**Background**

Biology and chemistry laboratories break up cells and mix liquids with a titanium probe on a 20 kHz piezoelectric converter. They already own the converters and probes. They need a 250 W ultrasonic homogenizer control unit with a stand that holds the converter over the sample. Bench space is short, and one person moves the unit between benches.

**Goals**

- Follow a converter's resonance at least 0.5 kHz either side of 20 kHz.
- Deliver an adjustable output, from zero to 250 W.
- Run timed, for at least 10 minutes, or untimed; run steadily or in pulses; show the output.
- Hold a converter with a case 76 to 89 mm across, weighing 15 N with its probe, without slipping.
- Adjust the clamp's height by at least 200 mm and its reach by at least 50 mm.
- Keep a beaker of 50 or 70 mm diameter in place under the probe.
- Stay upright on a 10 degree slope with the converter over the vessel.

**Constraints**

- 1,000 units a year.
- Bench room, with the clamp over the vessel and the cord aside: 320 mm wide, 400 mm deep, 450 mm high.
- Mass up to 5.5 kg.
- Supply 120 V, 60 Hz, through an IEC 60320 C14 inlet. The converter's cable ends in an SHV plug.
- The stand uses the 12 mm laboratory rod, so that other clamps fit it.
- Touchable metal is earthed through less than 0.1 ohm.
- Surroundings 0 to 40 °C, with splashes; wiped with detergent or 70% ethanol.
- The maker builds laboratory instruments in small batches. Small steel moulds are possible; a steel mould the size of a housing is not.

# The design

## What the loads come to

The converter weighs 15 N. At full reach its centre hangs about 185 mm from the rod, so the stand carries 15 × 0.185 = 2.8 N m. The electronics take about 300 W for 250 W out, which leaves 50 W to remove. With air 10 K warmer at the outlet, that takes 50 / (1.2 × 1005 × 10) = 4 litres a second, so the unit needs a fan.

## The generator as the stand's foot

| Choice | Options | Result |
|---|---|---|
| Stand | Separate base beside the generator | Three knobs need about 200 mm and a beaker with its rod about 150: 350 mm, over the 320 allowed |
| | **Generator carries rod and vessel** | 284 mm wide, and its mass steadies the rod |
| Rod's place | On the deck | 2.8 N m over a 40 mm flange pulls 70 N on a plastic cover |
| | **On the steel rear wall** | The load stays out of the cover |
| Output stage | Linear amplifier | At its best 78.5% efficiency, 68 W heats the transistors |
| | **Switching half bridge** | About 6 W in two transistors |
| Cover | Folded steel | Can't take a round vessel recess or a sunk panel without added pieces |
| | **Hot-formed sheet** | Recess, panel and deck in one piece, on a low-cost tool |

The front slopes at 25 degrees and carries the controls. The flat deck behind it carries the vessel. Its recess is 84 mm across before its rim is rounded, and 6 mm deep, or about 3 mm at the front, where the deck bends down; after the rounding at its foot, a flat floor of about 71.6 mm is left, so the 70 mm beaker stands level. A 50 mm beaker alone could shift about 11 mm each way. A loose silicone ring, 71 mm across and 6 mm thick with a 52 mm bore, lies in the recess and leaves it about 1.3 mm. The ring is lifted out for the 70 mm beaker.

## Holding 2.8 N m on thin sheet

The chassis is 1.9 mm steel and weighs about 1.9 kg. Sheet of 3 mm throughout would add 1.1 kg and bring the unit to 5.8 kg, over the limit. A backing plate of 40 × 73 × 3.04 mm stiffens the rear wall only where the rod socket is bolted on. Corner tabs tie that wall to the sides.

The rod's axis lies 17 mm behind the wall, which leaves 1.5 mm between rod and cover. An M5 knob turned with 0.42 N m presses the rod with 0.42 / (0.2 × 0.005) = 420 N. The shorter lever in the socket is about 26 mm, so it resists 11 N m fore and aft; sideways the bore holds the rod, with up to 0.3 mm of play.

The rear feet stand 29 mm in front of the rod. A spur of 6.35 mm aluminium bar, screwed under the rod socket, therefore carries a fifth foot 23 mm behind the rod. That foot hangs 0.65 mm above the bench, so the unit rests on four feet and doesn't rock.

## A clamp held by friction

The boss head has two crossed vees, 38 mm long, each with an M6 thumbscrew. At 0.5 N m a screw presses with about 420 N. Tip and both faces together carry 1,010 N, so friction of 0.15 holds 150 N along the bar, against about 19 with the clamp's own weight. Against tilting, each vee face takes 297 N at 19 mm: 5.6 N m, against 2.8.

A collar on the rod, just under the boss head, catches it if its thumbscrew works loose. The collar has the same M5 knob as the socket. Knob and bore each press with 420 N, so they hold 2 × 420 × 0.15 = 126 N, against the same 19.

The arm is 8.5 mm bar. At full reach its stress at the vee's edge is 15 × 165 / 60.3 = 41 MPa.

Two jaws turn on one rivet, one with a single prong and one forked. Each has its own screw, so the converter can be centred, and a spring keeps each jaw against its screw tip. A straight part and a tip turned in by 42 degrees touch the case. An 89 mm case needs about 37 degrees on the sleeved jaw; the head stops the jaws at 38. At 400 N mm on the screws each jaw presses with about 90 N: 2 × 90 × 0.15 = 27 N of hold.

## Making 20 kHz and staying in tune

A voltage doubler feeds the half bridge, which puts a 160 V square wave on 30 primary turns. The E 55 core's leg is 17 × 21 mm, so the flux is 160 / (4 × 20,000 × 30 × 0.000357) = 0.19 T, low for power ferrite. A secondary of 111 turns gives about 590 V. A series inductor resonates with the converter's capacitance and leaves a sine wave. A loop compares the converter's motional current with its voltage and steers the frequency; its trimmer is reached through a 5 mm hole in the side wall.

## Moving 50 W out past the splashes

An 80 mm fan in the right wall blows along the heat sink's fins. The air leaves by 31 slots, 24 × 3 mm, on the far side: 2,170 mm² in all, or about 1.9 m/s at the flow above. The fins have 14 × 20 × 70 = 19,600 mm² of side. At 25 W/m²K, 6 W warms them by 12 K.

Film covers the lamp windows, and the potentiometers and buttons have sealed fronts. The case itself is open to air and isn't sealed.

## How each piece is made at 1,000 a year

| Pieces | Material | Process and what it asks |
|---|---|---|
| Cover | ABS V0, 3 mm | Hot forming, routing; 3 degrees of draft, round steps, no bosses |
| Blocks, board posts | ABS V0 | Sawn, drilled, bonded into routed seats |
| Chassis | Steel DC01 | Laser, bend, powder coat; rear wall bent last, earth points masked |
| Core straps; backing plate | DX51D; S235 | Laser cut; straps then formed over a mandrel |
| Overlays, window film | Polyester | Laser cut; overlay marks engraved |
| Knobs | ABS on brass C360 | Moulded round turned inserts; even walls, cored from below |
| Knob caps; core cushions; recess ring | ABS; foam; silicone | Die cut |
| Boards | FR4 | Etched, placed, soldered |
| Coils | Litz wire, polyester tape | Wound with margin tape, varnished |
| Heat sink | Aluminium 6063-T6 | Sawn from profile, tapped |
| Rod socket; rear spur | Aluminium 6061-T6 | Sawn from bar; socket bored and tapped, spur drilled |
| Rod, rod collar, clamp arm | Stainless 303 | Turned; collar tapped |
| Boss head, jaws | Stainless 17-4PH | Cast from wax, aged |
| Clamp head | Stainless 304 | Cast from wax, reamed, tapped |
| Jaw sleeve | PVC | Moulded over the jaw |
| Jaw spring | Stainless 301 | Wire bending |

Bought parts are the fan and guard, fused inlet, mains switch, SHV socket, potentiometers, push buttons, ferrite cores, formers, thermal cut-out, transistors, thermal pads, thumbscrews, lock knobs, rivet, feet, lugs, cord and fasteners.

## Building it from the floor up

1. Press the clinch hardware into the chassis. Add feet, fan, earth lug, rod socket, output socket, rear spur with its foot, switch and inlet.
2. Fit the heat sink, then the power board. Screw the transistors to the sink last, so that their leads take no strain.
3. Bed the coils in adhesive and strap them down.
4. Bond blocks and posts into the cover; add films, controls and control board.
5. Plug in the link, lower the cover, screw it down and fit the knobs.
6. Add rod, collar, boss head and clamp, then the recess ring and the cord.

## Check against the brief

| Target | Verdict |
|---|---|
| 0.5 kHz either side of 20 kHz | To be tested; estimated 19.3 to 20.7 kHz |
| Zero to 250 W | To be tested; estimated about 250 W |
| Timer, pulses, display | To be tested; timer laid out for 15 minutes, with an off position, as has the pulser; ten-lamp bar |
| Case 76 to 89 mm | Met; the jaws stand about 31 degrees open on 76 mm and 37 on 89 mm, inside the 38 degree stop |
| 15 N without slipping | Met by calculation: 27 N at the jaws, 150 N at the vees |
| Height 200 mm | Met: arm from about 160 to 383 mm, 223 mm at any swing |
| Reach 50 mm | Met: 71 mm with the vee filled |
| Beakers 50 and 70 mm | Met: 70 mm in the recess, 50 mm in its loose ring, with about 1.3 mm of play each way |
| 10 degree slope | To be tested; estimated over 20 degrees |
| 320 × 400 × 450 mm | Met: about 284 × 353 × 402 |
| 5.5 kg | Met by estimate: 4.7 kg |
| Inlet, SHV plug, 12 mm rod | Met as drawn: C14 inlet, SHV jack, 12 mm rod in a 12.3 mm bore; running from 120 V, 60 Hz is to be tested |
| Earth under 0.1 ohm | To be tested |
| 0 to 40 °C, splashes, wiping | To be tested; the case is shaped to shed splashes but isn't sealed, so if any reach live parts, the slots and the fan opening need baffles |
| 1,000 a year, no housing-sized steel mould | Met: the cover is hot-formed, and only small pieces such as knobs and jaw sleeves are moulded |

The main trade-off is that the rod stands behind the chassis and its four feet. On those alone, with a converter in the clamp and the arm pointing straight back, I estimate that the unit would tip at about 6 degrees, and at about 1 degree at full reach, or less with the clamp raised. With the fifth foot, the edge it tips over runs about 36 mm behind the common centre of gravity at full reach. That centre lies about 102 mm up, or 158 mm with the clamp at the top, so I estimate about 19 and 12 degrees. Out past the left side the feet reach only about 24 mm beyond the centre of gravity, and with the clamp at the top the unit tips at about 8 degrees. The clamp must therefore still be loaded over the deck only, and that rule can be forgotten. This hazard stays open: before release the boss head needs a stop that keeps the arm over the deck, or the feet must reach further out. Height, swing and reach also depend on friction, so a loose thumbscrew lets the converter move. The collar keeps the boss head from dropping, but only if it is set under it again after each change of height, and it doesn't keep the boss head from swinging, or help if the arm's screw or a jaw screw works loose. All four thumbscrews still need lock nuts, and the buyer must be asked whether setting the collar by hand will do; no answer is in yet.

design.py (build123d, millimetres) builds the pieces and their assembly, and ends with product, the parts list, where each made piece names the folder of its shop programs. Its other words: bodies: what moves as one, the first standing still; joins: how the copies of a body hold; joints: a tree, each at 0 in the pose drawn; after: joints that move first; holds_by: the pair that keeps a setting, or hand, or load; loose: taken away before the rest moves; stops: copies that meet at the end of a range; followers: pushed along until they touch; springs: their two ends; cables: drawn only; order: each copy with the way it comes from, and how far; show: about six seconds of the product at work; comes_out: pulls right out; pushed: stays until it is moved on; in_place: wound, tied or threaded where it sits; carries: the load of its use; yearly: how many are made in a year; spec: the ratings, loads, sizes and flows of such a product. Part 1 of 3:

FILE: design.py
"""Ultrasonic homogenizer control unit, 250 W, with rod stand and three-prong clamp."""
from math import cos, radians, sin, tan

from build123d import *


ON = (Align.CENTER, Align.CENTER, Align.MIN)
UNDER = (Align.CENTER, Align.CENTER, Align.MAX)
FLIP = Rot(180, 0, 0)

# Chassis: its rear wall is at x = 0, the fan wall at -y
SHEET, BEND_R, COAT = 1.9, 1.2, 0.07  # the rear wall carries the stand
CHASSIS_L, CHASSIS_HALF, CHASSIS_TOP = 256, 122, 114
FOOT_H = 7
FLOOR = FOOT_H + SHEET
REAR, SIDE = Plane.YZ, Plane.XZ.offset(CHASSIS_HALF)
FRONT_TOP, RELIEF, COVER_HOLE = 30.5, 4, 5.2
TAB_L, TAB_Z, TAB_SCREW = 18, 93, (-10, 100)  # the screw keeps clear of the bend
TAB_ROOT = CHASSIS_HALF - 2 * SHEET - BEND_R
FAN_X, FAN_Z, FAN_PITCH, FAN_SIZE, FAN_T, FAN_BORE = -46, 52, 71.5, 80, 25, 76
FAN_SCREWS = [(FAN_X + i * FAN_PITCH / 2, FAN_Z + j * FAN_PITCH / 2) for i in (-1, 1) for j in (-1, 1)]
GUARD_WIRE, GUARD_RINGS = 1.6, 5
VENTS = [(-18 - 6 * i, z) for i in range(12) for z in (30, 60)] + [(-186 - 6 * i, 30) for i in range(7)]  # either side of the transformer
VENT_L, VENT_W = 24, 3
FEET = [(x, y) for x in (-240, -12) for y in (-106, 106)]
INLET, INLET_CUT, PLUG_RISE, PLUG_L = (19, 30), (27.2, 31.2), 5, 48  # IEC 60320 C14
INLET_TABS = {"live": (-7, -8), "neutral": (7, 3), "earth": (0, 9)}
ROCKER, ROCKER_CUT, ROCKER_TILT = (-35, 62), (19.2, 12.9), 12
SWITCH_DEPTH, SWITCH_FLOOR, CRADLE_DEPTH, CONTACT_X = 11, 10, 8.5, 7  # from the rocker's pivot
BLADE_L, BLADE_W, BLADE_T, BLADE_TILT, EAR_GAP, EAR_H, CONTACT_R = 15, 4, 0.6, 10, 5.8, 3.6, 0.6  # the switch's see-saw contact
STEM_D, STEM_L, STEM_BORE, STEM_SEAT, PLUNGER_D, PLUNGER_L = 4.2, 6.4, 2.6, 2.2, 2.5, 5
TOGGLE_D, TOGGLE_WIRE, TOGGLE_FREE, TOGGLE_RATE = 2.4, 0.4, 7.7, 4.1  # the plunger's spring
OUTPUT, OUTPUT_D, OUTPUT_FLAT, OUTPUT_PIN = (-82, 34), 9.5, 4, 16
EARTH, LUG_L, LUG_T = (-16, -12), 12, 0.8

# Cover
WALL, SLOPE, KNEE_R = 3, 25, 100
DECK = CHASSIS_TOP + WALL  # it lies on the rear and side walls
SIDE_HALF, SIDE_X, SIDE_R = 144, -150, 2200
NOSE_X, NOSE_R, TAIL_X = -289, 330, 9.5
DRAFT, TAIL_DRAFT, CORNER_R, EDGE_R = 3, 12, 11, 7
ROUND_R, HOLLOW_R = 5, 2.5  # the steps of the panel are rounded for the hot sheet
SKIRT_Z, SKIRT_KNEE, SKIRT_R = 97, -86, 90
TOE_X, TOE_Z, TOE_TOP, TOE_R = -239, 7, (-235, 29), 32
RECESS, RECESS_D, RECESS_DEPTH = (-54, -70), 84, 6
RING_D, RING_BORE = 71, 52  # the loose ring that keeps a 50 mm beaker in the recess

# Control panel: x to the user's right, y up the slope, z out of the sunk field
PANEL = Plane((-199, 0, 62), x_dir=(0, -1, 0), z_dir=(-sin(radians(SLOPE)), 0, cos(radians(SLOPE))))
RIM_H, ISLAND_H, POCKET_DEPTH, FLANK = 4, 6.5, 3, 40
FIELD_FRONT, FIELD_CORNER, FIELD_BACK = -88, (126, -58), (123, 78)
NOTCH_FRONT, NOTCH_CORNER = 25, (85, 37)
ISLAND_FRONT, ISLAND_BACK, ISLAND_HALF, ISLAND_SAG = 37, 112, 74, 9
POCKET_Y, POCKET_W, POCKET_H = -47, 58, 35
FILM, MARGIN = 0.5, 2
KNOB_PITCH, KNOB_Y = 69, 1
KNOBS = {"power": (-KNOB_PITCH, KNOB_Y), "timer": (0, KNOB_Y), "pulser": (KNOB_PITCH, KNOB_Y)}
POWER_KNOB_D, KNOB_D, KNOB_H, KNOB_LIFT, KNOB_WALL, CAP_T, CAP_RIM = 33, 24, 15.5, 1, 2, 1.5, 1.4
DIALS = {"power": (19.5, 11, 300), "timer": (15.5, 15, 260), "pulser": (15.5, 9, 260)}  # inner radius, ticks, their span
SWITCHED, OFF = ("timer", "pulser"), 260  # these click off in the 40 degrees before their scale begins
KNOB_ZERO = {name: OFF if name in SWITCHED else 90 + span / 2 for name, (r, ticks, span) in DIALS.items()}
KNOB_SWEEP = {name: KNOB_ZERO[name] - 90 + span / 2 for name, (r, ticks, span) in DIALS.items()}
TICK_L, TICK_W, TICK_DEPTH = 2.5, 0.5, 0.3
SHAFT_D, SHAFT_FLAT, BUSHING_D, POT_LUG = 6.35, 2.4, 9, 10.5  # 1/4 inch potentiometer shaft
BUSHING_L, POT_HOLE, LUG_HOLE, POT_TABS, SWITCH_TABS, SEAL_T = 7, 9.5, 3.2, 20, (13, -15), 1
INSERT_D, INSERT_BORE, INSERT_L, INSERT_CHAMFER, INSERT_Z, SET_Z, SET_HOLE = 12.5, 6.4, 7.5, 0.4, 4.5, 8.2, 3.4
BUTTONS, BUTTON_CUT, BUTTON_TRAVEL = [(x, POCKET_Y) for x in (-13, 13)], 15.4, 2.5
BAR_Y, BAR_W, BAR_H, BAR_LEDS, LIMIT_L = 89, 82, 3.5, 10, 6
LAMPS, LAMP_W, LAMP_H = [(-44, 63.5), (0, 52), (44, 63.5)], 14, 6
WINDOW_LAP, WINDOW_T = 1.5, 0.25
BUTTON_LAND, BUTTON_WALL = 19, 2  # routed to thickness for the switches' barbs

BLOCK, BLOCK_R, PILOT, PILOT_DEPTH = 16, 2, 3.3, 15
SEAT, SEAT_PLAY = 0.6, 0.2  # routed seats place the blocks and posts in the cover
REAR_BLOCKS, BLOCK_FOOT, REAR_SCREW_Z = (-10, 102), 80, 88
REAR_BLOCK, RECESS_BLOCK = (BLOCK, CHASSIS_TOP + SEAT), (32, CHASSIS_TOP - RECESS_DEPTH + SEAT)  # reach from the rear wall, top
REAR_SCREWS = [(y, REAR_SCREW_Z) for y in (*REAR_BLOCKS, RECESS[1])]
FRONT_BLOCKS = [(-244, y) for y in (-72, 72)]
BOARD_T = 1.6
CONTROL_Y, CONTROL_SIZE, CONTROL_Z = 73, (136, 60), -9
POSTS, POST_D, POST_BORE = [(x, CONTROL_Y + y) for x in (-62, 62) for y in (-19, 23)], 7, 2.3
CONTROL_PLUGS = {"power": (-52, 48), "timer": (-40, 48), "timer switch": (-29, 48), "start": (-18, 48), "reset": (18, 48),
                 "pulser": (36, 48), "pulser switch": (48, 48), "link": (-46, 98)}
POST_L = ISLAND_H - WALL + SEAT - CONTROL_Z - BOARD_T
POWER_AT, POWER_SIZE, STANDOFF = (-139, -20), (100, 180), 10
POWER_Z = FOOT_H + STANDOFF
POWER_HOLES = [(x, y) for x in (-45, 45) for y in (-85, 85)] + [(-15, -3)]  # the fifth takes the push of the plugs
POWER_PLUGS = {"mains": (-36, 8), "primary": (0, -30), "sense": (42, 74), "sample": (44, 40), "fan": (25, 84), "link": (-14, 84)}
MAINS_PITCH, PRIMARY_PITCH, SENSE_PITCH, SMALL_PITCH = 7.92, 7.62, 3, 2.5
TUNER, TUNER_Z, TUNER_HOLE = (-36, 82.5), 27.5, 5  # the frequency trimmer's screw, set through the vent wall
FETS, FET_X, FET_PITCH, FET_T, FET_Z, PAD_T = (-16, -44), 45.5, 5.45, 5, 29, 0.3
SINK_X, SINK_Y, SINK_L, SINK_H, SINK_BASE = -87, -50, 70, 50, 6
FINS, FIN_L, FIN_T, FIN_R, SINK_SCREWS, SINK_TAP = 7, 20, 2, 0.8, (-25, 25), 8
CORE_W, CORE_T, CORE_LEG, CORE_WINDOW, CORE_GAP = 55, 21, 17, 38, 1  # E 55/28/21
FORMER_H, FORMER_WALL, BARRIER, COIL_BUILD = 37.6, 1, 2, 5
TUBE = (CORE_LEG + 0.2 + 2 * FORMER_WALL, CORE_T + 0.2 + 2 * FORMER_WALL)
WINDING_H = FORMER_H - 2 * FORMER_WALL
SECTION_H = (WINDING_H - BARRIER) / 2
WRAP_T, SECTION_MARGIN, CHOKE_MARGIN = 0.5, 2.5, 4  # tape: creepage to the core 6.9 in the transformer, 8.4 in the inductor
CUT_OUT = (20, 7.5, 4)
CUSHION_L, CUSHION_T, CUSHION = 50, 3, 2  # foam: length, free, squeezed
STRAP_T, STRAP_W, STRAP_L, STRAP_PITCH, STRAP_HOLE = 1.21, 18, 84, 73, 4
STRAP_PLAY, LIP_L, LIP_H = 0.3, 30, 7
TRANSFORMER, CHOKE = Location((-138, 94, FLOOR)), Location((-60, 74, FLOOR), (0, 0, 90))
STANDOFFS = [(POWER_AT[0] + x, POWER_AT[1] + y) for x, y in POWER_HOLES]
STRAP_SCREWS = [tuple((coil * Pos(s * STRAP_PITCH / 2, 0)).position)[:2] for coil in (TRANSFORMER, CHOKE) for s in (-1, 1)]
SINK_FEET = [(SINK_X + SINK_BASE / 2, SINK_Y + y) for y in SINK_SCREWS]

# Stand
ROD_D, ROD_X, ROD_Y, ROD_TOP = 12, 17, 61, 402
SOCKET_W, SOCKET_L, SOCKET_Z, SOCKET_H, SOCKET_FLOOR, LOCK_Z = 24, 30, 14, 73, 10, 51
SOCKET_R, SOCKET_CHAMFER, SOCKET_BORE, LOCK_D, LOCK_L = 3, 1.5, 12.3, 5, 10
SOCKET_BOLTS, SOCKET_TAP = [(y, z) for y in (-6.5, 6.5) for z in (8, 63)], 7.5
DRAIN_D, DRAIN_R = 3, 4.5  # in the socket's floor, under the rod's chamfer
SPUR_L, SPUR_W, SPUR_T, SPUR_GAP, SPUR_SCREWS = 48, 25.4, 6.35, 1, [(13, y) for y in (-8, 8)]  # under the socket
SPUR_FOOT = (40, ROD_Y, SOCKET_Z - SPUR_T)  # it ends 0.65 above the bench, so that the unit doesn't rock
BORE_X = ROD_X + (SOCKET_BORE - ROD_D) / 2  # the lock knob presses the rod against the front of the bore
ROD_L, ROD_CHAMFER = ROD_TOP - SOCKET_Z - SOCKET_FLOOR, 0.8
PLATE_W, PLATE_T = 40, 3.04
BOSS_Z, SWING = 206, -27
VEE_L, WEB, LIP, HOOK_IN, HOOK_OUT, HOOK_T, NUT_D, NUT_FROM, NUT_TO = 38, 4, 4.5, 14, 25, 9, 11.5, 16.5, 26
THREAD, THREAD_PITCH, SHANK, SCREW_AT = 6, 1, 36, 225
BITE = 0.04  # of a tightened screw's tip into its bar
COLLAR_D, COLLAR_BORE, COLLAR_H, COLLAR_ROOM = 26, 12.2, 12, 11  # the last is for half its knob, over the deck
COLLAR_DROP = HOOK_OUT + COLLAR_H / 2  # from the boss head's middle to the collar's
ARM_D, ARM_L, ARM_CHAMFER, REACH = 8.5, 109, 0.6, 84
DIMPLES, DIMPLE_D, DIMPLE_DEPTH = [Plane((-ARM_D / 2, 0, -15 - 8 * i), z_dir=(-1, 0, 0)).location for i in range(3)], 2.5, 0.3
SPIGOT_D, SPIGOT_L, SPIGOT_GRIP = 7, 11, 0.03  # knurled
ARM_OFFSET = (ROD_D + ARM_D) / 2 + WEB
CROSS = Pos(0, ARM_OFFSET) * Location((0, 0, 0), (1, 0, 1), 180)  # from the rod's vee to the arm's
HEAD_BACK, HEAD_NECK, HEAD_SIDE, HEAD_FLARE, HEAD_FRONT = 20, 4.8, 41.5, 27, 21.5
HEAD_T, HEAD_WALL, HEAD_NUT, HEAD_NUT_D, HEAD_NUT_H, PIVOT_D, PIVOT_HOLE = 16, 2.5, 34, 11.5, 6, 4, 4.1
RIVET_BORE, RIVET_SOLID, CLINCH_D = 3, 15.5, 6  # the pivot rivet's hollow tail
JAW_IN, JAW_OUT, JAW_KNEE, JAW_TIP, JAW_BEND, JAW_ROOT_T, JAW_T = 1.6, 7, 78, 21, 42, 10.4, 5.5
JAW_OPEN, SINGLE_AT, FORK_AT = 38, -17, 32  # degrees outward from the arm's line
HUB_R, HUB_T, SEAT_L = 6, 2.7, 14
FORK_FROM, FORK_R, PRONG_T, SLEEVE_FROM, SLEEVE_T = 39, 16, 5.2, 55, 1.2
WIRE, COIL_R, COIL_PITCH, COILS, LEG = 0.8, 3.3, 0.82, 4, 13


def polar(r, angle):
    return Vector(r * cos(radians(angle)), r * sin(radians(angle)))


def slope_z(x, above):
    """Height at x of the plane that lies so far above the sunk field."""
    return PANEL.origin.Z + (x - PANEL.origin.X) * tan(radians(SLOPE)) + above / cos(radians(SLOPE))


def slope_x(z, above):
    return PANEL.origin.X + (z - slope_z(PANEL.origin.X, above)) / tan(radians(SLOPE))


FRONT_BLOCK_L = slope_z(FRONT_BLOCKS[0][0], SEAT - WALL) - FLOOR
FRONT_SEATS = [tuple(PANEL.to_local_coords(Vector(x, y, slope_z(x, SEAT / 2 - WALL))))[:2] for x, y in FRONT_BLOCKS]
FRONT_SEAT = (BLOCK + SEAT_PLAY, BLOCK / cos(radians(SLOPE)) + SEAT * tan(radians(SLOPE)) + SEAT_PLAY)
REAR_SEATS = [(REAR_BLOCK, REAR_BLOCKS), (RECESS_BLOCK, RECESS[1:])]


def edges_at(part, plane):
    """The edges that lie in a plane."""
    return part.edges().filter_by(lambda e: all(abs(plane.to_local_coords(e @ t).Z) < 1e-3 for t in (0, 0.5, 1)))


def soften(builder, floor, foot_r, rim_r):
    """Rounds the foot and the rim of the hollow that was just cut."""
    foot = edges_at(builder, floor)
    rim = builder.faces().filter_by(lambda f: f.edges() & foot).edges().filter_by(
        lambda e: min(floor.to_local_coords(v.center()).Z for v in e.vertices()) > 1)
    fillet(rim, rim_r)
    fillet(edges_at(builder, floor), foot_r)


# ---------------------------------------------------------------- cover and panel

def field_outline(grow):
    """The sunk field round the knobs, with the notch for the indicator island."""
    (cx, cy), (bx, by), (nx, ny) = FIELD_CORNER, FIELD_BACK, NOTCH_CORNER
    with BuildSketch() as field:
        with BuildLine():
            ThreePointArc((-cx, cy), (0, FIELD_FRONT), (cx, cy))
            ThreePointArc((-nx, ny), (0, NOTCH_FRONT), (nx, ny))
            for s in (-1, 1):
                Polyline((s * cx, cy), (s * bx, by), (s * nx, by), (s * nx, ny))
        make_face()
        fillet(field.vertices().group_by(Axis.Y)[1], 14)
        fillet(field.vertices().filter_by(lambda v: abs(v.Y - by) < 0.01 or abs(v.Y - cy) < 0.01), 4)
        if grow:
            offset(amount=grow)
    return field.sketch


def island_outline(grow):
    with BuildSketch() as island:
        with BuildLine():
            front, back = ISLAND_FRONT + ISLAND_SAG, ISLAND_BACK - ISLAND_SAG
            ThreePointArc((-ISLAND_HALF, front), (0, ISLAND_FRONT), (ISLAND_HALF, front))
            ThreePointArc((-ISLAND_HALF, back), (0, ISLAND_BACK), (ISLAND_HALF, back))
            for x in (-ISLAND_HALF, ISLAND_HALF):
                Line((x, front), (x, back))
        make_face()
        fillet(island.vertices(), 6)
        if grow:
            offset(amount=grow)
    return island.sketch


def cover_form(w):
    """The cover as a solid block, w under its show face: w = WALL is the forming tool."""
    flank, lean = tan(radians(FLANK)), tan(radians(TAIL_DRAFT))
    inset = w / cos(radians(FLANK))
    with BuildPart() as form:
        with BuildSketch():
            with Locations((NOSE_X + NOSE_R, 0)):
                Circle(NOSE_R - w)
            for s in (-1, 1):
                with Locations((SIDE_X, s * (SIDE_HALF - SIDE_R))):
                    Circle(SIDE_R - w, mode=Mode.INTERSECT)
        extrude(amount=DECK + 5, taper=DRAFT)
        with BuildSketch(Plane.XZ) as side:
            top, tail, nose = DECK - w, TAIL_X - w / cos(radians(TAIL_DRAFT)), NOSE_X - 5
            Polygon((nose, 0), (tail + SKIRT_Z * lean, 0), (tail - (top - SKIRT_Z) * lean, top),
                    (slope_x(top, RIM_H - w), top), (nose, slope_z(nose, RIM_H - w)), align=None)
            fillet(side.vertices().group_by(Axis.Y)[-1].sort_by(Axis.X)[0], KNEE_R - w)
        extrude(amount=SIDE_HALF + 5, both=True, mode=Mode.INTERSECT)
        fillet(form.edges().filter_by(lambda e: e.bounding_box().min.Z < 0.01 and e.bounding_box().max.Z > 10), CORNER_R - w)
        roof = form.faces().filter_by(lambda f: f.normal_at().Z > 0.8)
        fillet(roof.edges() & form.faces().filter_by(lambda f: abs(f.normal_at().Z) < 0.5).edges(), EDGE_R - w)

        # Sunk field, indicator island, button pocket
        with BuildSketch(PANEL.offset(RIM_H + 1 - w)):
            add(field_outline(MARGIN + (RIM_H + 1 - w) * flank + inset))
        extrude(amount=-(RIM_H + 1), taper=FLANK, mode=Mode.SUBTRACT)
        soften(form, PANEL.offset(-w), HOLLOW_R + w, ROUND_R - w)
        with BuildSketch(PANEL.offset(-w)):
            add(island_outline(MARGIN + (ISLAND_H + w) * flank - inset))
        extrude(amount=ISLAND_H, taper=FLANK)
        fillet(edges_at(form, PANEL.offset(ISLAND_H - w)), ROUND_R - w)
        with BuildSketch(PANEL.offset(-w)):
            with Locations((0, POCKET_Y)):
                grow = inset - w * flank - MARGIN
                RectangleRounded(POCKET_W + 2 * grow, POCKET_H + 2 * grow, 9 + grow)
        extrude(amount=-POCKET_DEPTH, taper=FLANK, mode=Mode.SUBTRACT)
        soften(form, PANEL.offset(-POCKET_DEPTH - w), HOLLOW_R + w, ROUND_R - w)

        # Vessel recess
        with Locations((*RECESS, DECK - w)):
            r = RECESS_D / 2 + inset - w * flank
            Cone(r - RECESS_DEPTH * flank, r, RECESS_DEPTH, align=UNDER, mode=Mode.SUBTRACT)
        soften(form, Plane.XY.offset(DECK - RECESS_DEPTH - w), HOLLOW_R + w, ROUND_R - w)
    return form.part


def skirt_outline():
    """What is trimmed from under the skirt, seen from the side."""
    with BuildSketch() as waste:
        Polygon((NOSE_X - 5, -5), (40, -5), (40, SKIRT_Z), (SKIRT_KNEE, SKIRT_Z), TOE_TOP, (TOE_X, TOE_Z), (NOSE_X - 5, TOE_Z), align=None)
        fillet(waste.vertices().sort_by_distance((SKIRT_KNEE, SKIRT_Z))[0], SKIRT_R)
        fillet(waste.vertices().sort_by_distance(TOE_TOP)[0], TOE_R)
    return waste.sketch


def window_outlines(grow):
    with BuildSketch() as windows:
        with Locations((0, BAR_Y)):
            RectangleRounded(BAR_W + 2 * grow, BAR_H + 2 * grow, 0.3 + grow)
        with Locations(*LAMPS):
            RectangleRounded(LAMP_W + 2 * grow, LAMP_H + 2 * grow, 0.3 + grow)
    return windows.sketch


def make_cover():
    with BuildPart() as cover:
        add(cover_form(0))
        add(cover_form(WALL), mode=Mode.SUBTRACT)
        with BuildSketch(Plane.XZ):
            add(skirt_outline())
        extrude(amount=SIDE_HALF + 5, both=True, mode=Mode.SUBTRACT)
        with BuildSketch(PANEL):
            add(window_outlines(WINDOW_LAP))
            with Locations(*BUTTONS):
                RectangleRounded(BUTTON_CUT, BUTTON_CUT, 1.6)
            with Locations(*KNOBS.values()):
                Circle(POT_HOLE / 2)
                with Locations((POT_LUG, 0)):
                    Circle(LUG_HOLE / 2)
        extrude(amount=10, both=True, mode=Mode.SUBTRACT)

        # Inside: lands for the switches, seats for posts and blocks
        with BuildSketch(PANEL.offset(-POCKET_DEPTH - BUTTON_WALL)):
            with Locations(*BUTTONS):
                RectangleRounded(BUTTON_LAND, BUTTON_LAND, BLOCK_R)
        with BuildSketch(PANEL.offset(ISLAND_H - WALL + SEAT)):
            with Locations(*POSTS):
                Circle((POST_D + SEAT_PLAY) / 2)
        with BuildSketch(PANEL.offset(SEAT - WALL)):
            with Locations(*FRONT_SEATS):
                RectangleRounded(*FRONT_SEAT, BLOCK_R)
        for (reach, top), places in REAR_SEATS:
            with BuildSketch(Plane.XY.offset(top)):
                with Locations(*[(-SHEET - reach / 2, y) for y in places]):
                    RectangleRounded(reach + SEAT_PLAY, BLOCK + SEAT_PLAY, BLOCK_R)
        extrude(amount=-WALL / 2, mode=Mode.SUBTRACT)
    return cover.part


def dial_ticks():
    """Each tick as its two ends."""
    return [(Vector(KNOBS[name]) + polar(r, a), Vector(KNOBS[name]) + polar(r + TICK_L, a)) for name, (r, count, span) in DIALS.items()
            for a in [OFF] * (name in SWITCHED) + [90 + span * (0.5 - i / (count - 1)) for i in range(count)]]


def bar_ticks():
    """The microtip limit, under the middle of the output bar; three short strokes make the dot at its head."""
    head = Vector(0, BAR_Y - BAR_H - 0.5)
    return [(head, head - (0, LIMIT_L))] + [(head - polar(0.4, a), head + polar(0.4, a)) for a in (0, 60, 120)]


def overlay(outline, ticks):
    with BuildPart() as film:
        extrude(outline, amount=FILM, dir=(0, 0, 1))
        with BuildSketch(Plane.XY.offset(FILM)):
            for ends in ticks:
                SlotArc(Edge.make_line(*ends), TICK_W)
        extrude(amount=-TICK_DEPTH, mode=Mode.SUBTRACT)
    return film.part


def make_panel_overlay():
    with BuildSketch() as outline:
        add(field_outline(0))
        with Locations((0, POCKET_Y)):
            RectangleRounded(POCKET_W, POCKET_H, 9, mode=Mode.SUBTRACT)
        with Locations(*KNOBS.values()):
            Circle(8.5, mode=Mode.SUBTRACT)
    return overlay(outline.sketch, dial_ticks())


def make_indicator_overlay():
    return overlay(island_outline(0) - window_outlines(0), bar_ticks())


def make_window_film():
    """One unbroken opal sheet under the indicator overlay: it spreads the lamps' light and seals their windows."""
    with BuildPart() as film:
        extrude(island_outline(0), amount=WINDOW_T, dir=(0, 0, 1))
    return film.part


def make_knob(d):
    """Pointer and set screw lie toward +x."""
    r, skirt, lean, roof = d / 2, d / 2 + 1.75, 0.3, INSERT_Z + INSERT_L
    seat, hub, cap = INSERT_D / 2, INSERT_D / 2 + 1.6, d / 2 - CAP_RIM
    with BuildPart() as knob:
        with BuildSketch(Plane.XZ) as section:
            Polygon((0, roof), (seat - INSERT_CHAMFER, roof), (seat, roof - INSERT_CHAMFER), (seat, INSERT_Z), (hub, INSERT_Z), (hub + 0.15, roof),
                    (r - KNOB_WALL - lean, roof), (r - KNOB_WALL, 4), (skirt - KNOB_WALL - 0.1, 2.5), (skirt - KNOB_WALL, 0),
                    (skirt, 0), (skirt - 0.1, 4.5), (r, 5.5), (r - lean, KNOB_H),
                    (cap + 0.05, KNOB_H), (cap, KNOB_H - CAP_T), (0, KNOB_H - CAP_T), align=None)
            fillet(section.vertices().filter_by(lambda v: abs(v.Y - roof) < 0.01 and v.X > hub), 0.6)
        revolve(axis=Axis.Z)
        with BuildSketch(Plane.YZ.offset(r + 0.1)):  # pointer notch in the skirt
            Polygon((0, 3.7), (0.9, 6), (-0.9, 6), align=None)
        extrude(amount=2, mode=Mode.SUBTRACT)
        with Locations(Plane.YZ * Pos(0, SET_Z)):
            Cylinder(SET_HOLE / 2, d, align=ON, mode=Mode.SUBTRACT)
    return knob.part


def make_cap(d):
    with BuildPart() as cap:
        Cylinder(d / 2 - CAP_RIM - 0.2, CAP_T, align=ON)
    return cap.part


def make_knob_insert():
    with BuildPart() as insert:
        Cylinder(INSERT_D / 2, INSERT_L, align=ON)
        chamfer(insert.edges().sort_by(Axis.Z)[-1], INSERT_CHAMFER)
        Hole(INSERT_BORE / 2)
        with Locations(Plane.YZ * Pos(0, SET_Z - INSERT_Z)):
            Cylinder(3 / 2, INSERT_D, align=ON, mode=Mode.SUBTRACT)  # M3
    return insert.part


def make_rear_block(reach, top):
    """Its face at x = 0 lies on the rear wall."""
    with BuildPart() as block:
        with BuildSketch():
            RectangleRounded(reach, BLOCK, BLOCK_R, align=(Align.MAX, Align.CENTER))
        extrude(amount=top - BLOCK_FOOT)
        with Locations(Plane.YZ * Pos(0, REAR_SCREW_Z - BLOCK_FOOT)):
            Hole(PILOT / 2, BLOCK + 2)
    return block.part


def make_front_block():
    with BuildPart() as block:
        with BuildSketch():
            RectangleRounded(BLOCK, BLOCK, BLOCK_R)
        extrude(amount=2 * FRONT_BLOCK_L)
        split(bisect_by=Plane((0, 0, FRONT_BLOCK_L), z_dir=PANEL.z_dir), keep=Keep.BOTTOM)
        Cylinder(PILOT / 2, PILOT_DEPTH, align=ON, mode=Mode.SUBTRACT)
    return block.part


def make_post():
    with BuildPart() as post:
        Cylinder(POST_D / 2, POST_L, align=ON)
        Hole(POST_BORE / 2)
    return post.part


# ---------------------------------------------------------------- chassis and what it carries

def floor_holes():
    """Diameter and place of each hole in the floor."""
    return ([(4.2, p) for p in STANDOFFS + STRAP_SCREWS] + [(3.4, p) for p in SINK_FEET]
            + [(COVER_HOLE, p) for p in FRONT_BLOCKS] + [(4, EARTH)])


def side_outline(fan):
    """A side wall above its bend, in x and z."""
    low, gap = FOOT_H + RELIEF, -WALL - 1
    with BuildSketch() as side:
        Polygon((-CHASSIS_L, low), (0, low), (0, CHASSIS_TOP), (slope_x(CHASSIS_TOP, gap), CHASSIS_TOP),
                (-CHASSIS_L, slope_z(-CHASSIS_L, gap)), align=None)
        front, knee, back = side.vertices().filter_by(lambda v: v.Y > low + 1).sort_by(Axis.X)
        fillet([front, back], 2)
        fillet(side.vertices().sort_by_distance(knee)[0], KNEE_R - WALL)
        with Locations((-CHASSIS_L / 2, low)):
            Rectangle(CHASSIS_L - 2 * RELIEF, 2 * (low - FLOOR - BEND_R))
        with Locations(TAB_SCREW):
            Circle(COVER_HOLE / 2, mode=Mode.SUBTRACT)
        if fan:
            with Locations(*FAN_SCREWS):
                Circle(4.5 / 2, mode=Mode.SUBTRACT)
            with Locations((FAN_X, FAN_Z)):
                Circle(FAN_BORE / 2, mode=Mode.SUBTRACT)
        else:
            with Locations(*VENTS):
                SlotOverall(VENT_L, VENT_W, rotation=90, mode=Mode.SUBTRACT)
            with Locations((POWER_AT[0] + TUNER[0], TUNER_Z)):
                Circle(TUNER_HOLE / 2, mode=Mode.SUBTRACT)
    return side.sketch


def jack_outline(grow):
    with BuildSketch() as outline:
        Circle(OUTPUT_D / 2 + grow)
        split(bisect_by=Plane.XZ.offset(-OUTPUT_FLAT - grow))
    return outline.sketch


def rear_outline():
    """The rear wall between its bends, in y and z."""
    half, top = CHASSIS_HALF - SHEET - 0.6, (Align.CENTER, Align.MIN)
    with BuildSketch() as rear:
        with Locations((0, FLOOR + BEND_R)):
            Rectangle(2 * (CHASSIS_HALF - RELIEF), RELIEF, align=top)
        with Locations((0, FOOT_H + RELIEF + 1)):
            Rectangle(2 * half, TAB_Z - 1.5 - (FOOT_H + RELIEF + 1), align=top)
            Rectangle(2 * (TAB_ROOT - 1), CHASSIS_TOP - (FOOT_H + RELIEF + 1), align=top)
        with Locations((0, TAB_Z)):
            Rectangle(2 * TAB_ROOT, CHASSIS_TOP - TAB_Z, align=top)
        for place, size in ((INLET, INLET_CUT), (ROCKER, ROCKER_CUT)):
            with Locations(place):
                Rectangle(*(side + 2 * COAT for side in size), mode=Mode.SUBTRACT)
        with Locations(OUTPUT):
            add(jack_outline(0.15), mode=Mode.SUBTRACT)
        with Locations(*REAR_SCREWS):
            Circle(COVER_HOLE / 2, mode=Mode.SUBTRACT)
        with Locations(*[(ROD_Y + y, SOCKET_Z + z) for y, z in SOCKET_BOLTS]):
            Circle(4.5 / 2, mode=Mode.SUBTRACT)
    return rear.sketch


def make_bend(length):
    """A quarter bend along z about the origin, in the quadrant of +x and +y."""
    with BuildPart() as bend:
        Cylinder(BEND_R + SHEET, length, arc_size=90, align=(Align.MIN, Align.MIN, Align.CENTER))
        Cylinder(BEND_R, length, mode=Mode.SUBTRACT)
    return bend.part


def make_chassis():
    outer = BEND_R + SHEET
    long, wide, middle = CHASSIS_L - 2 * RELIEF, 2 * (CHASSIS_HALF - RELIEF), -CHASSIS_L / 2
    with BuildPart() as chassis:
        with BuildSketch(Plane.XY.offset(FOOT_H)):
            with Locations((middle, 0)):
                Rectangle(CHASSIS_L - 2 * outer, wide)
                Rectangle(long, 2 * (CHASSIS_HALF - outer))
            for d, place in floor_holes():
                with Locations(place):
                    Circle(d / 2, mode=Mode.SUBTRACT)
        extrude(amount=SHEET)
        for s in (-1, 1):
            add(Plane((middle, s * (CHASSIS_HALF - outer), FOOT_H + outer), (0, s, 0), (-s, 0, 0)) * make_bend(long))
            add(Plane((middle + s * (CHASSIS_L / 2 - outer), 0, FOOT_H + outer), (s, 0, 0), (0, s, 0)) * make_bend(wide))
            with BuildSketch(Plane.XZ.offset(-s * CHASSIS_HALF)):
                add(side_outline(fan=s < 0))
            extrude(amount=s * SHEET)

            # Corner tab that ties the rear wall to the side
            add(Plane((-outer, s * TAB_ROOT, (TAB_Z + CHASSIS_TOP) / 2), (1, 0, 0), (0, 0, s)) * make_bend(CHASSIS_TOP - TAB_Z))
            with BuildSketch(Plane.XZ.offset(-s * (CHASSIS_HALF - SHEET))):
                with Locations((-TAB_L, TAB_Z)):
                    Rectangle(TAB_L - outer, CHASSIS_TOP - TAB_Z, align=Align.MIN)
                with Locations(TAB_SCREW):
                    Circle(5.4 / 2, mode=Mode.SUBTRACT)
            extrude(amount=s * SHEET)
        with BuildSketch(REAR):
            add(rear_outline())
        extrude(amount=-SHEET)
        with Locations((-CHASSIS_L, 0, FOOT_H + outer)):
            Box(SHEET, wide, FRONT_TOP - FOOT_H - outer, align=(Align.MIN, Align.CENTER, Align.MIN))
    return chassis.part


def board(size, screws, leads=()):
    with BuildPart() as bare:
        with BuildSketch():
            Rectangle(*size)
            for d, places in ((3.2, screws), (1.5, leads)):
                for place in places:
                    with Locations(place):
                        Circle(d / 2, mode=Mode.SUBTRACT)
        extrude(amount=BOARD_T)
    return bare.part


def make_power_board():
    return board(POWER_SIZE, POWER_HOLES, [POWER_PLUGS["sample"]] + [(FET_X, y + i * FET_PITCH) for y in FETS for i in (-1, 0, 1)])


def make_control_board():
    return board(CONTROL_SIZE, [(x, y - CONTROL_Y) for x, y in POSTS])


def sink_outline():
    with BuildSketch() as section:
        Rectangle(SINK_BASE, SINK_H, align=Align.MIN)
        with Locations(*[(SINK_BASE, i * (SINK_H - FIN_T) / (FINS - 1)) for i in range(FINS)]):
            Rectangle(FIN_L, FIN_T, align=Align.MIN)
        fillet(section.vertices(), FIN_R)
    return section.sketch


def make_heat_sink():
    with BuildPart() as sink:
        with BuildSketch(Plane.XZ):
            add(sink_outline())
        extrude(amount=SINK_L / 2, both=True)
        with Locations(*[Plane.YZ * Pos(POWER_AT[1] + y - SINK_Y, FET_Z) for y in FETS]):
            Cylinder(3 / 2, SINK_BASE, align=ON, mode=Mode.SUBTRACT)  # M3
        with Locations(*[(SINK_BASE / 2, y) for y in SINK_SCREWS]):
            Cylinder(3 / 2, SINK_TAP, align=ON, mode=Mode.SUBTRACT)  # M3
            Cylinder(2.5 / 2, SINK_TAP + 2, align=ON, mode=Mode.SUBTRACT)
    return sink.part


def make_pad():
    """Insulates a transistor from the heat sink; the origin is its screw."""
    with BuildPart() as pad:
        with BuildSketch():
            with Locations((0, -4)):
                RectangleRounded(22, 26, 1)
            Circle(3.2 / 2, mode=Mode.SUBTRACT)
        extrude(amount=PAD_T)
    return pad.part


def make_winding(room, margin, build=COIL_BUILD):
    with BuildPart() as winding:
        with BuildSketch(Plane.XY.offset(margin)):
            RectangleRounded(TUBE[0] + 2 * build, TUBE[1] + 2 * build, 1 + build)
            RectangleRounded(*TUBE, 1, mode=Mode.SUBTRACT)
        extrude(amount=room - 2 * margin)
    return winding.part


def make_wrap(room, margin):
    """Margin tape at both ends of a winding, and the outer tape, under which its leads are spliced and anchored."""
    with BuildPart() as wrap:
        add(make_winding(room, 0, COIL_BUILD + WRAP_T))
        add(make_winding(room, margin), mode=Mode.SUBTRACT)
    return wrap.part


def make_cushion():
    with BuildPart() as cushion:
        with BuildSketch():
            RectangleRounded(CUSHION_L, STRAP_W, 1)
        extrude(amount=CUSHION_T)
    return cushion.part


def make_strap():
    """Its legs hold the core lengthwise, and two lips on its crown crosswise."""
    half, top = CORE_W / 2 + STRAP_PLAY + STRAP_T / 2, CUSHION + CORE_W + STRAP_T / 2
    lip, low = CORE_T / 2 + STRAP_PLAY + STRAP_T / 2, CORE_W - LIP_H
    with BuildPart() as strap:
        with BuildSketch(Plane.XZ):
            with BuildLine():
                FilletPolyline((-STRAP_L / 2, STRAP_T / 2), (-half, STRAP_T / 2), (-half, top), (half, top),
                               (half, STRAP_T / 2), (STRAP_L / 2, STRAP_T / 2), radius=BEND_R + STRAP_T / 2)
            trace(line_width=STRAP_T)
        extrude(amount=STRAP_W / 2, both=True)
        with BuildSketch(Plane.YZ):
            with BuildLine():
                FilletPolyline((-lip, low), (-lip, top), (lip, top), (lip, low), radius=BEND_R + STRAP_T / 2)
            trace(line_width=STRAP_T)
        extrude(amount=LIP_L / 2, both=True)
        with GridLocations(STRAP_PITCH, 0, 2, 1):
            Hole(STRAP_HOLE / 2)
    return strap.part


# ---------------------------------------------------------------- stand

def make_socket():
    with BuildPart() as socket:
        Box(SOCKET_L, SOCKET_W, SOCKET_H, align=(Align.MIN, Align.CENTER, Align.MIN))
        fillet(socket.edges().filter_by(Axis.Z), SOCKET_R)
        chamfer(socket.edges().group_by(Axis.Z)[-1], SOCKET_CHAMFER)
        with Locations((BORE_X, 0, SOCKET_H)):
            Hole(SOCKET_BORE / 2, SOCKET_H - SOCKET_FLOOR)
        with Locations((BORE_X + DRAIN_R, 0)):
            Hole(DRAIN_D / 2)
        with Locations(Plane.YZ.offset(ROD_X) * Pos(0, LOCK_Z - SOCKET_Z)):
            Cylinder(LOCK_D / 2, SOCKET_L, align=ON, mode=Mode.SUBTRACT)  # M5
        with Locations(*[Plane.YZ * Pos(p) for p in SOCKET_BOLTS], *SPUR_SCREWS):
            Cylinder(4 / 2, SOCKET_TAP, align=ON, mode=Mode.SUBTRACT)  # M4
            Cylinder(3.3 / 2, SOCKET_TAP + 1.5, align=ON, mode=Mode.SUBTRACT)
    return socket.part


def make_backing_plate():
    with BuildPart() as plate:
        with BuildSketch():
            RectangleRounded(PLATE_W, SOCKET_H, 3, align=(Align.CENTER, Align.MIN))
            with Locations(*SOCKET_BOLTS):
                Circle(4.5 / 2, mode=Mode.SUBTRACT)
        extrude(amount=PLATE_T)
    return plate.part


def make_rear_spur():
    """Its top lies under the rod socket; it carries a foot behind the rod."""
    with BuildPart() as spur:
        with BuildSketch():
            with Locations((SPUR_GAP, 0)):
                RectangleRounded(SPUR_L, SPUR_W, 3, align=(Align.MIN, Align.CENTER))
            with Locations(*SPUR_SCREWS):
                Circle(4.5 / 2, mode=Mode.SUBTRACT)
            with Locations((BORE_X + DRAIN_R, 0)):
                Circle(DRAIN_D / 2 + 1, mode=Mode.SUBTRACT)
        extrude(amount=-SPUR_T)
    return spur.part


def make_rod_collar():
    """Its knob lies toward +x."""
    with BuildPart() as collar:
        Cylinder(COLLAR_D / 2, COLLAR_H)
        chamfer(collar.edges().filter_by(GeomType.CIRCLE), ROD_CHAMFER)
        Hole(COLLAR_BORE / 2)
        with Locations(Plane.YZ):
            Cylinder(LOCK_D / 2, COLLAR_D, align=ON, mode=Mode.SUBTRACT)  # M5
    return collar.part


def make_rod():
    with BuildPart() as rod:
        Cylinder(ROD_D / 2, ROD_L, align=ON)
        chamfer(rod.edges().filter_by(GeomType.CIRCLE), ROD_CHAMFER)
    return rod.part


def vee(r, tapped):
    """Half of the boss head: a corner for a bar of radius r along z, and the hook that carries its screw."""
    with BuildPart() as half:
        with BuildSketch() as corner:
            Polygon((-6, r), (r, r), (r, -r / 2 - 1), (r + LIP, -r / 2 - 1), (r + LIP, r + WEB), (-6, r + WEB), align=None)
            fillet(corner.vertices().group_by(Axis.Y)[0], 1.2)
            fillet(corner.vertices().sort_by_distance((r, r))[0], 1.5)
        extrude(amount=VEE_L / 2, both=True)
        with BuildPart() as hook:
            with BuildSketch():
                Circle(HOOK_OUT)
                Circle(HOOK_IN, mode=Mode.SUBTRACT)
                Polygon((-2 * HOOK_OUT, r + WEB), polar(2 * HOOK_OUT, SCREW_AT), (0, 0), (0, r + WEB), align=None, mode=Mode.INTERSECT)
            extrude(amount=HOOK_T / 2, both=True)
            fillet(hook.edges().filter_by(GeomType.CIRCLE), 1)
        with Locations(vee_screw(NUT_FROM)):
            Cylinder(NUT_D / 2, NUT_TO - NUT_FROM, align=ON)
            if tapped:
                Hole(THREAD / 2, NUT_TO - NUT_FROM + 1)  # M6
    return half.part


def vee_screw(r):
    """On a vee's screw axis, r from the bar's middle, z outward."""
    return Plane(polar(r, SCREW_AT), x_dir=polar(1, SCREW_AT + 90), z_dir=polar(1, SCREW_AT)).location


def make_boss_head(tapped=True):
    with BuildPart() as boss:
        add(vee(ROD_D / 2, tapped))
        add(CROSS * vee(ARM_D / 2, tapped))
    return boss.part


def make_arm():
    with BuildPart() as arm:
        Cylinder(ARM_D / 2, ARM_L, align=UNDER)
        Cylinder(SPIGOT_D / 2 + SPIGOT_GRIP / 2, SPIGOT_L, align=ON)
        ends = arm.edges().filter_by(GeomType.CIRCLE).sort_by(Axis.Z)
        chamfer([ends[0], ends[-1]], ARM_CHAMFER)
        with Locations(*DIMPLES):
            Hole(DIMPLE_D / 2, DIMPLE_DEPTH)
            with Locations((0, 0, -DIMPLE_DEPTH)):
                Cone(0, DIMPLE_D / 2, 0.3 * DIMPLE_D, align=UNDER, mode=Mode.SUBTRACT)
    return arm.part


def head_screw(side):
    """Where a jaw's screw meets the outside of the clamp head's wall, z outward."""
    along = polar(1, side * HEAD_FLARE)
    return Plane(Vector(-HEAD_BACK, side * HEAD_NECK) + along * HEAD_NUT, x_dir=along, z_dir=polar(1, side * (90 + HEAD_FLARE))).location


def head_room():
    """The hollow in which the jaws swing; its mouth stops them when they are wide open."""
    start = Vector(-HEAD_BACK, HEAD_NECK) + polar(HEAD_WALL, HEAD_FLARE - 90)
    with BuildSketch() as room:
        near, far = start + polar(12.5, HEAD_FLARE), start + polar(60, HEAD_FLARE)
        Polygon((near.X, 0), (far.X, 0), far, near, align=None)
        Rectangle(40, JAW_OUT, rotation=JAW_OPEN, align=Align.MIN)
        mirror(about=Plane.XZ)
        fillet(room.vertices().group_by(Axis.X)[0], 2)
    return room.sketch


def make_clamp_head(machined=True):
    corner = Vector(-HEAD_BACK, HEAD_NECK) + polar(HEAD_SIDE, HEAD_FLARE)
    with BuildPart() as head:
        with BuildSketch() as fan:
            with BuildLine():
                Polyline(corner, (-HEAD_BACK, HEAD_NECK), (-HEAD_BACK, -HEAD_NECK), (corner.X, -corner.Y))
                ThreePointArc(corner, (HEAD_FRONT, 0), (corner.X, -corner.Y))
            make_face()
        extrude(amount=HEAD_T / 2, both=True)
        fillet(head.edges().filter_by(Plane.XY), 0.8)
        with Locations(head_screw(1), head_screw(-1)):
            Cylinder(HEAD_NUT_D / 2, HEAD_NUT_H, align=ON)
        extrude(head_room(), amount=HEAD_T / 2 - HEAD_WALL, both=True, mode=Mode.SUBTRACT)
        if machined:
            Hole(PIVOT_HOLE / 2)
            with Locations(head_screw(1), head_screw(-1)):
                Hole(THREAD / 2, HEAD_NUT_H + 1)  # M6
            with Locations(Plane.YZ.offset(-HEAD_BACK)):
                Cylinder(SPIGOT_D / 2, HEAD_BACK, align=ON, mode=Mode.SUBTRACT)
    return head.part


def jaw_outline(start, grow):
    """A jaw seen along its pivot: straight to the knee, then bent in."""
    y = (JAW_IN + JAW_OUT) / 2
    knee = Vector(JAW_KNEE, y)
    with BuildSketch() as outline:
        with BuildLine():
            FilletPolyline((start, y), knee, knee + polar(JAW_TIP + grow, -JAW_BEND), radius=7)
        trace(line_width=JAW_OUT - JAW_IN + 2 * grow)
    return outline.sketch


def jaw(side_view, reamed):
    """A jaw along x with its back toward +y; its hub lies above the spring, the other jaw's below."""
    with BuildPart() as body:
        extrude(jaw_outline(0, 0), amount=FORK_R + 1, both=True)
        with BuildSketch(Plane.XZ):
            add(side_view)
        extrude(amount=30, both=True, mode=Mode.INTERSECT)
        with BuildSketch():  # room for the other hub, and the seat of the spring's leg
            Circle(HUB_R + 0.5)
            Polygon((0, 0), (SEAT_L + 4, 0), (SEAT_L, COIL_R + WIRE / 2), (0, COIL_R + WIRE / 2), align=None)
            Rectangle(2 * HUB_R, 3 * JAW_OUT)
        extrude(amount=JAW_ROOT_T / 2, both=True, mode=Mode.SUBTRACT)
        with BuildSketch(Plane.XY.offset(JAW_ROOT_T / 2)):
            Circle(HUB_R)
            Polygon((0, 0), (HUB_R, 0), (HUB_R + 2, COIL_R + WIRE / 2), (HUB_R + 2, JAW_OUT), (HUB_R, JAW_OUT), (0, HUB_R), align=None)
        extrude(amount=-HUB_T)
        if reamed:
            Hole(PIVOT_HOLE / 2)
    return body.part


def make_single_jaw(reamed=True):
    with BuildSketch() as side_view:
        Polygon((0, 0), (100, 0), (100, JAW_T / 2), (SLEEVE_FROM - 3, JAW_T / 2), (HEAD_FRONT + 3, JAW_ROOT_T / 2), (0, JAW_ROOT_T / 2), align=None)
        mirror(about=Plane.XZ)
    return jaw(side_view.sketch, reamed)


def make_fork_jaw(reamed=True):
    with BuildSketch() as side_view:
        Polygon((0, 0), (FORK_FROM + 3, 0), (FORK_FROM + 3, 4), (HEAD_FRONT + 3, JAW_ROOT_T / 2), (0, JAW_ROOT_T / 2), align=None)
        mirror(about=Plane.XZ)
        with Locations((FORK_FROM + 50, 0)):
            SlotOverall(100, 2 * FORK_R)
            SlotOverall(100 - 2 * PRONG_T, 2 * (FORK_R - PRONG_T), mode=Mode.SUBTRACT)
        fillet(side_view.vertices().filter_by(lambda v: abs(v.X - FORK_FROM) < 2 and abs(v.Y) > 1), 3)
    return jaw(side_view.sketch, reamed)


def make_sleeve():
    with BuildPart() as sleeve:
        extrude(jaw_outline(SLEEVE_FROM, SLEEVE_T), amount=JAW_T / 2 + SLEEVE_T, both=True)
        mouth = sleeve.faces().sort_by(Axis.X)[0]
        fillet(sleeve.edges().filter_by(lambda e: e not in mouth.edges() and (e.center().Z > 1 or e.center().Z < -1 or e.center().X > JAW_KNEE + 8)), 1.6)
        add(make_single_jaw(), mode=Mode.SUBTRACT)
    return sleeve.part


def spring_path():
    """One leg on the single jaw, the coils round the rivet, the other leg on the fork."""
    turns = COILS + (180 - SINGLE_AT - FORK_AT) / 360
    coil = Rot(0, 0, 90 + SINGLE_AT) * Helix(COIL_PITCH, turns * COIL_PITCH, COIL_R, center=(0, 0, -turns * COIL_PITCH / 2))
    return Wire([Line(coil @ 0 + polar(LEG, SINGLE_AT), coil @ 0).edge(), coil.edge(), Line(coil @ 1, coil @ 1 + polar(LEG, -FORK_AT)).edge()])


def make_jaw_spring():
    path = spring_path()
    with BuildPart() as spring:
        with BuildSketch(Plane(path @ 0, z_dir=path % 0)):
            Circle(WIRE / 2)
        sweep(path=path)
    return spring.part


def screw_depth(angle):
    """How far a screw's round tip stands inside the head's wall when it bears on a jaw at this angle."""
    centre = (head_screw(1).position.dot(polar(1, angle + 90)) - JAW_OUT - THREAD / 2) / cos(radians(angle - HEAD_FLARE))
    return centre + THREAD / 2


# ---------------------------------------------------------------- bought parts

def make_screw(d, length, pointed=False):
    """Pan head with a cross recess."""
    head_r, head_h = (4, 3.1) if d > 3.5 else (2.8, 2.4)
    with BuildPart() as screw:
        Cylinder(head_r, head_h, align=ON)
        fillet(screw.edges().sort_by(Axis.Z)[-1], 0.55 * head_h)
        Cylinder(d / 2, length, align=UNDER)
        tip = (0.8 * d, 0.4 * d) if pointed else (0.12 * d, 0.12 * d)
        with BuildSketch(Plane.XZ):
            Polygon((d / 2 - tip[1], -length), (d / 2, -length), (d / 2, tip[0] - length), align=None)
        revolve(axis=Axis.Z, mode=Mode.SUBTRACT)
        with Locations((0, 0, head_h)):
            for turn in (0, 90):
                Box(1.1 * head_r, 0.25 * head_r, 0.6 * head_h, rotation=(0, 0, turn), align=UNDER, mode=Mode.SUBTRACT)
    return screw.part


def make_nut(d, flats, height):
    with BuildPart() as nut:
        with BuildSketch():
            RegularPolygon(flats / 2, 6, major_radius=False)
            Circle(d / 2, mode=Mode.SUBTRACT)
        extrude(amount=height)
    return nut.part


def make_lock_nut():
    with BuildPart() as nut:
        add(make_nut(4, 7, 3.2))
        add(make_ring(4, 6.4, 5))
    return nut.part


def make_ring(bore, outside, height):
    with BuildPart() as ring:
        Cylinder(outside / 2, height, align=ON)
        if bore:
            Hole(bore / 2)
    return ring.part


def make_clinch_nut(d, shank, outside, height):
    with BuildPart() as nut:
        Cylinder(outside / 2, height, align=ON)
        Cylinder(shank / 2, 0.9, align=UNDER)
        Hole(d / 2)
    return nut.part


def make_set_screw():
    with BuildPart() as screw:
        Cylinder(3 / 2, 4, align=UNDER)
        with BuildSketch():
            RegularPolygon(1.5 / 2, 6, major_radius=False)
        extrude(amount=-1.5, mode=Mode.SUBTRACT)
    return screw.part


def make_lug(bore):
    """Ring terminal, its barrel toward +x."""
    with BuildPart() as lug:
        with BuildSketch():
            Circle(bore / 2 + 2)
            Rectangle(bore / 2 + LUG_L, 4, align=(Align.MIN, Align.CENTER))
            Circle(bore / 2, mode=Mode.SUBTRACT)
        extrude(amount=LUG_T)
        with Locations((bore / 2 + LUG_L, 0, 0)):
            Box(5, 4, 3, align=(Align.MAX, Align.CENTER, Align.MIN))
    return lug.part


def make_foot():
    with BuildPart() as foot:
        Cone(6.7, 8, FOOT_H, align=UNDER)
    return foot.part

def make_rivet():
    """Semi-tubular, as set: only its hollow tail is rolled over, so the shank keeps its size and the jaws stay free."""
    r, bore, rim = PIVOT_D / 2, RIVET_BORE / 2, CLINCH_D / 2
    wall, roll = r - bore, (rim - bore) / 2
    with BuildPart() as rivet:
        with BuildSketch(Plane.XZ):
            with BuildLine():
                RadiusArc((0, 2.4), (3.5, 0), 3.75)
                Polyline((3.5, 0), (r, 0), (r, -HEAD_T))
                ThreePointArc((r, -HEAD_T), (bore + roll, wall - roll - HEAD_T), (rim - wall, -HEAD_T))
                Line((rim - wall, -HEAD_T), (rim, -HEAD_T))
                ThreePointArc((rim, -HEAD_T), (bore + roll, -roll - HEAD_T), (bore, -HEAD_T))
                Polyline((bore, -HEAD_T), (bore, -RIVET_SOLID), (0, -RIVET_SOLID), (0, 2.4))
            make_face()
        revolve(axis=Axis.Z)
    return rivet.part


def make_thumbscrew(width, length):
    """Spade head with grip ribs; the origin is its round tip."""
    middle = SHANK + length / 2
    with BuildPart() as screw:
        with BuildSketch(Plane.XZ):
            with Locations((0, middle)):
                Ellipse(width / 2, length / 2)
        extrude(amount=1.6, both=True)
        fillet(screw.edges().filter_by(Plane.XZ), 0.8)
        with Locations(*[(0, y, middle + z) for y in (-1.6, 1.6) for z in (-1.5, 1, 3.5)]):
            Cylinder(0.5, width, rotation=(0, 90, 0), mode=Mode.SUBTRACT)
        with BuildSketch(Plane.XZ):
            with BuildLine():
                RadiusArc((0, 0), (THREAD / 2, THREAD / 2), -THREAD / 2)
                Polyline((THREAD / 2, THREAD / 2), (THREAD / 2, SHANK), (1, SHANK + 3.5), (0, SHANK + 3.5), (0, 0))
            make_face()
        revolve(axis=Axis.Z)
    return screw.part


def make_lock_knob():
    """The origin is the tip of its stud."""
    with BuildPart() as knob:
        with BuildSketch(Plane.XZ) as section:
            Polygon((0, LOCK_L), (5.5, LOCK_L), (7, LOCK_L + 6), (10.5, LOCK_L + 7), (10.5, LOCK_L + 14), (0, LOCK_L + 14), align=None)
            fillet(section.vertices().group_by(Axis.X)[-1], 1.5)
        revolve(axis=Axis.Z)
        with PolarLocations(12.2, 8):
            Cylinder(3, 60, mode=Mode.SUBTRACT)
        Cylinder(LOCK_D / 2, LOCK_L, align=ON)
    return knob.part


def make_fan_frame():
    """Its inlet face is z = 0; the motor stands on four struts at the outlet."""
    with BuildPart() as frame:
        with BuildSketch():
            RectangleRounded(FAN_SIZE, FAN_SIZE, 4)
            Circle(FAN_BORE / 2, mode=Mode.SUBTRACT)
            with GridLocations(FAN_PITCH, FAN_PITCH, 2, 2):
                Circle(4.4 / 2, mode=Mode.SUBTRACT)
        extrude(amount=-FAN_T)
        with BuildSketch(Plane.XY.offset(-FAN_T)):
            Circle(16)
            for turn in (45, 135):
                Rectangle(FAN_BORE + 2, 3, rotation=turn)
        extrude(amount=3)
        with Locations((0, 0, -FAN_T)):
            Cylinder(4, FAN_T - 6, align=ON)
    return frame.part


def make_impeller():
    with BuildPart() as impeller:
        with Locations((0, 0, -FAN_T / 2 + 1)):
            with PolarLocations(25.5, 7):
                Box(23, 22, 1.2, rotation=(45, 0, 0))
            Cylinder(FAN_BORE / 2 - 1, 20, mode=Mode.INTERSECT)
            Cylinder(16.5, 19)
        with Locations((0, 0, -FAN_T)):
            Cylinder(4.05, FAN_T - 5.9, align=ON, mode=Mode.SUBTRACT)
    return impeller.part


def make_guard():
    """Five rings under two bent wires with eyes; it lies on z = 0."""
    r, eye, rise = GUARD_WIRE / 2, FAN_PITCH / 2, 3.6
    with BuildPart() as guard:
        with Locations((0, 0, rise - 1.2)):
            for ring in range(1, GUARD_RINGS + 1):
                Torus(FAN_BORE / 2 * ring / GUARD_RINGS, r)
        for s in (-1, 1):
            with BuildLine() as wire:
                leg = [(s * a, a, z) for a, z in ((eye - 2, r + 0.05), (eye - 4.5, r + 0.05), (eye - 7, rise))]
                FilletPolyline(*leg, (0, 0, rise), *[(x, -y, z) for x, y, z in leg[::-1]], radius=[2, 2, 6, 2, 2])
            with BuildSketch(Plane(wire.wire() @ 0, z_dir=wire.wire() % 0)):
                Circle(r - 0.1)
            sweep(path=wire.wire())
        with Locations((0, 0, r)):
            with GridLocations(FAN_PITCH, FAN_PITCH, 2, 2):
                Torus(2.2 + r, r)
    return guard.part


def make_pot(switched):
    """Its shoulder is z = 0, under the panel."""
    with BuildPart() as pot:
        Cylinder(12, 12, align=UNDER)
        Cylinder(BUSHING_D / 2, BUSHING_L, align=ON)
        with Locations((POT_LUG, 0)):
            Cylinder(1.4, 2, align=ON)
        with Locations((0, 8, -4)):
            Box(16, 7, 1.6, align=(Align.CENTER, Align.MIN, Align.CENTER))
            with GridLocations(6, 0, 3, 1):
                Box(2.5, POT_TABS - 8, 0.5, align=(Align.CENTER, Align.MIN, Align.CENTER))
        if switched:
            with Locations((0, 0, SWITCH_TABS[1])):
                Cylinder(8, 6)
                with GridLocations(6, 0, 2, 1):
                    Box(2.5, SWITCH_TABS[0], 0.5, align=(Align.CENTER, Align.MIN, Align.CENTER))
        with Locations((0, 0, -8)):
            Cylinder(SHAFT_D / 2 + 0.03, 20, align=ON, mode=Mode.SUBTRACT)
    return pot.part
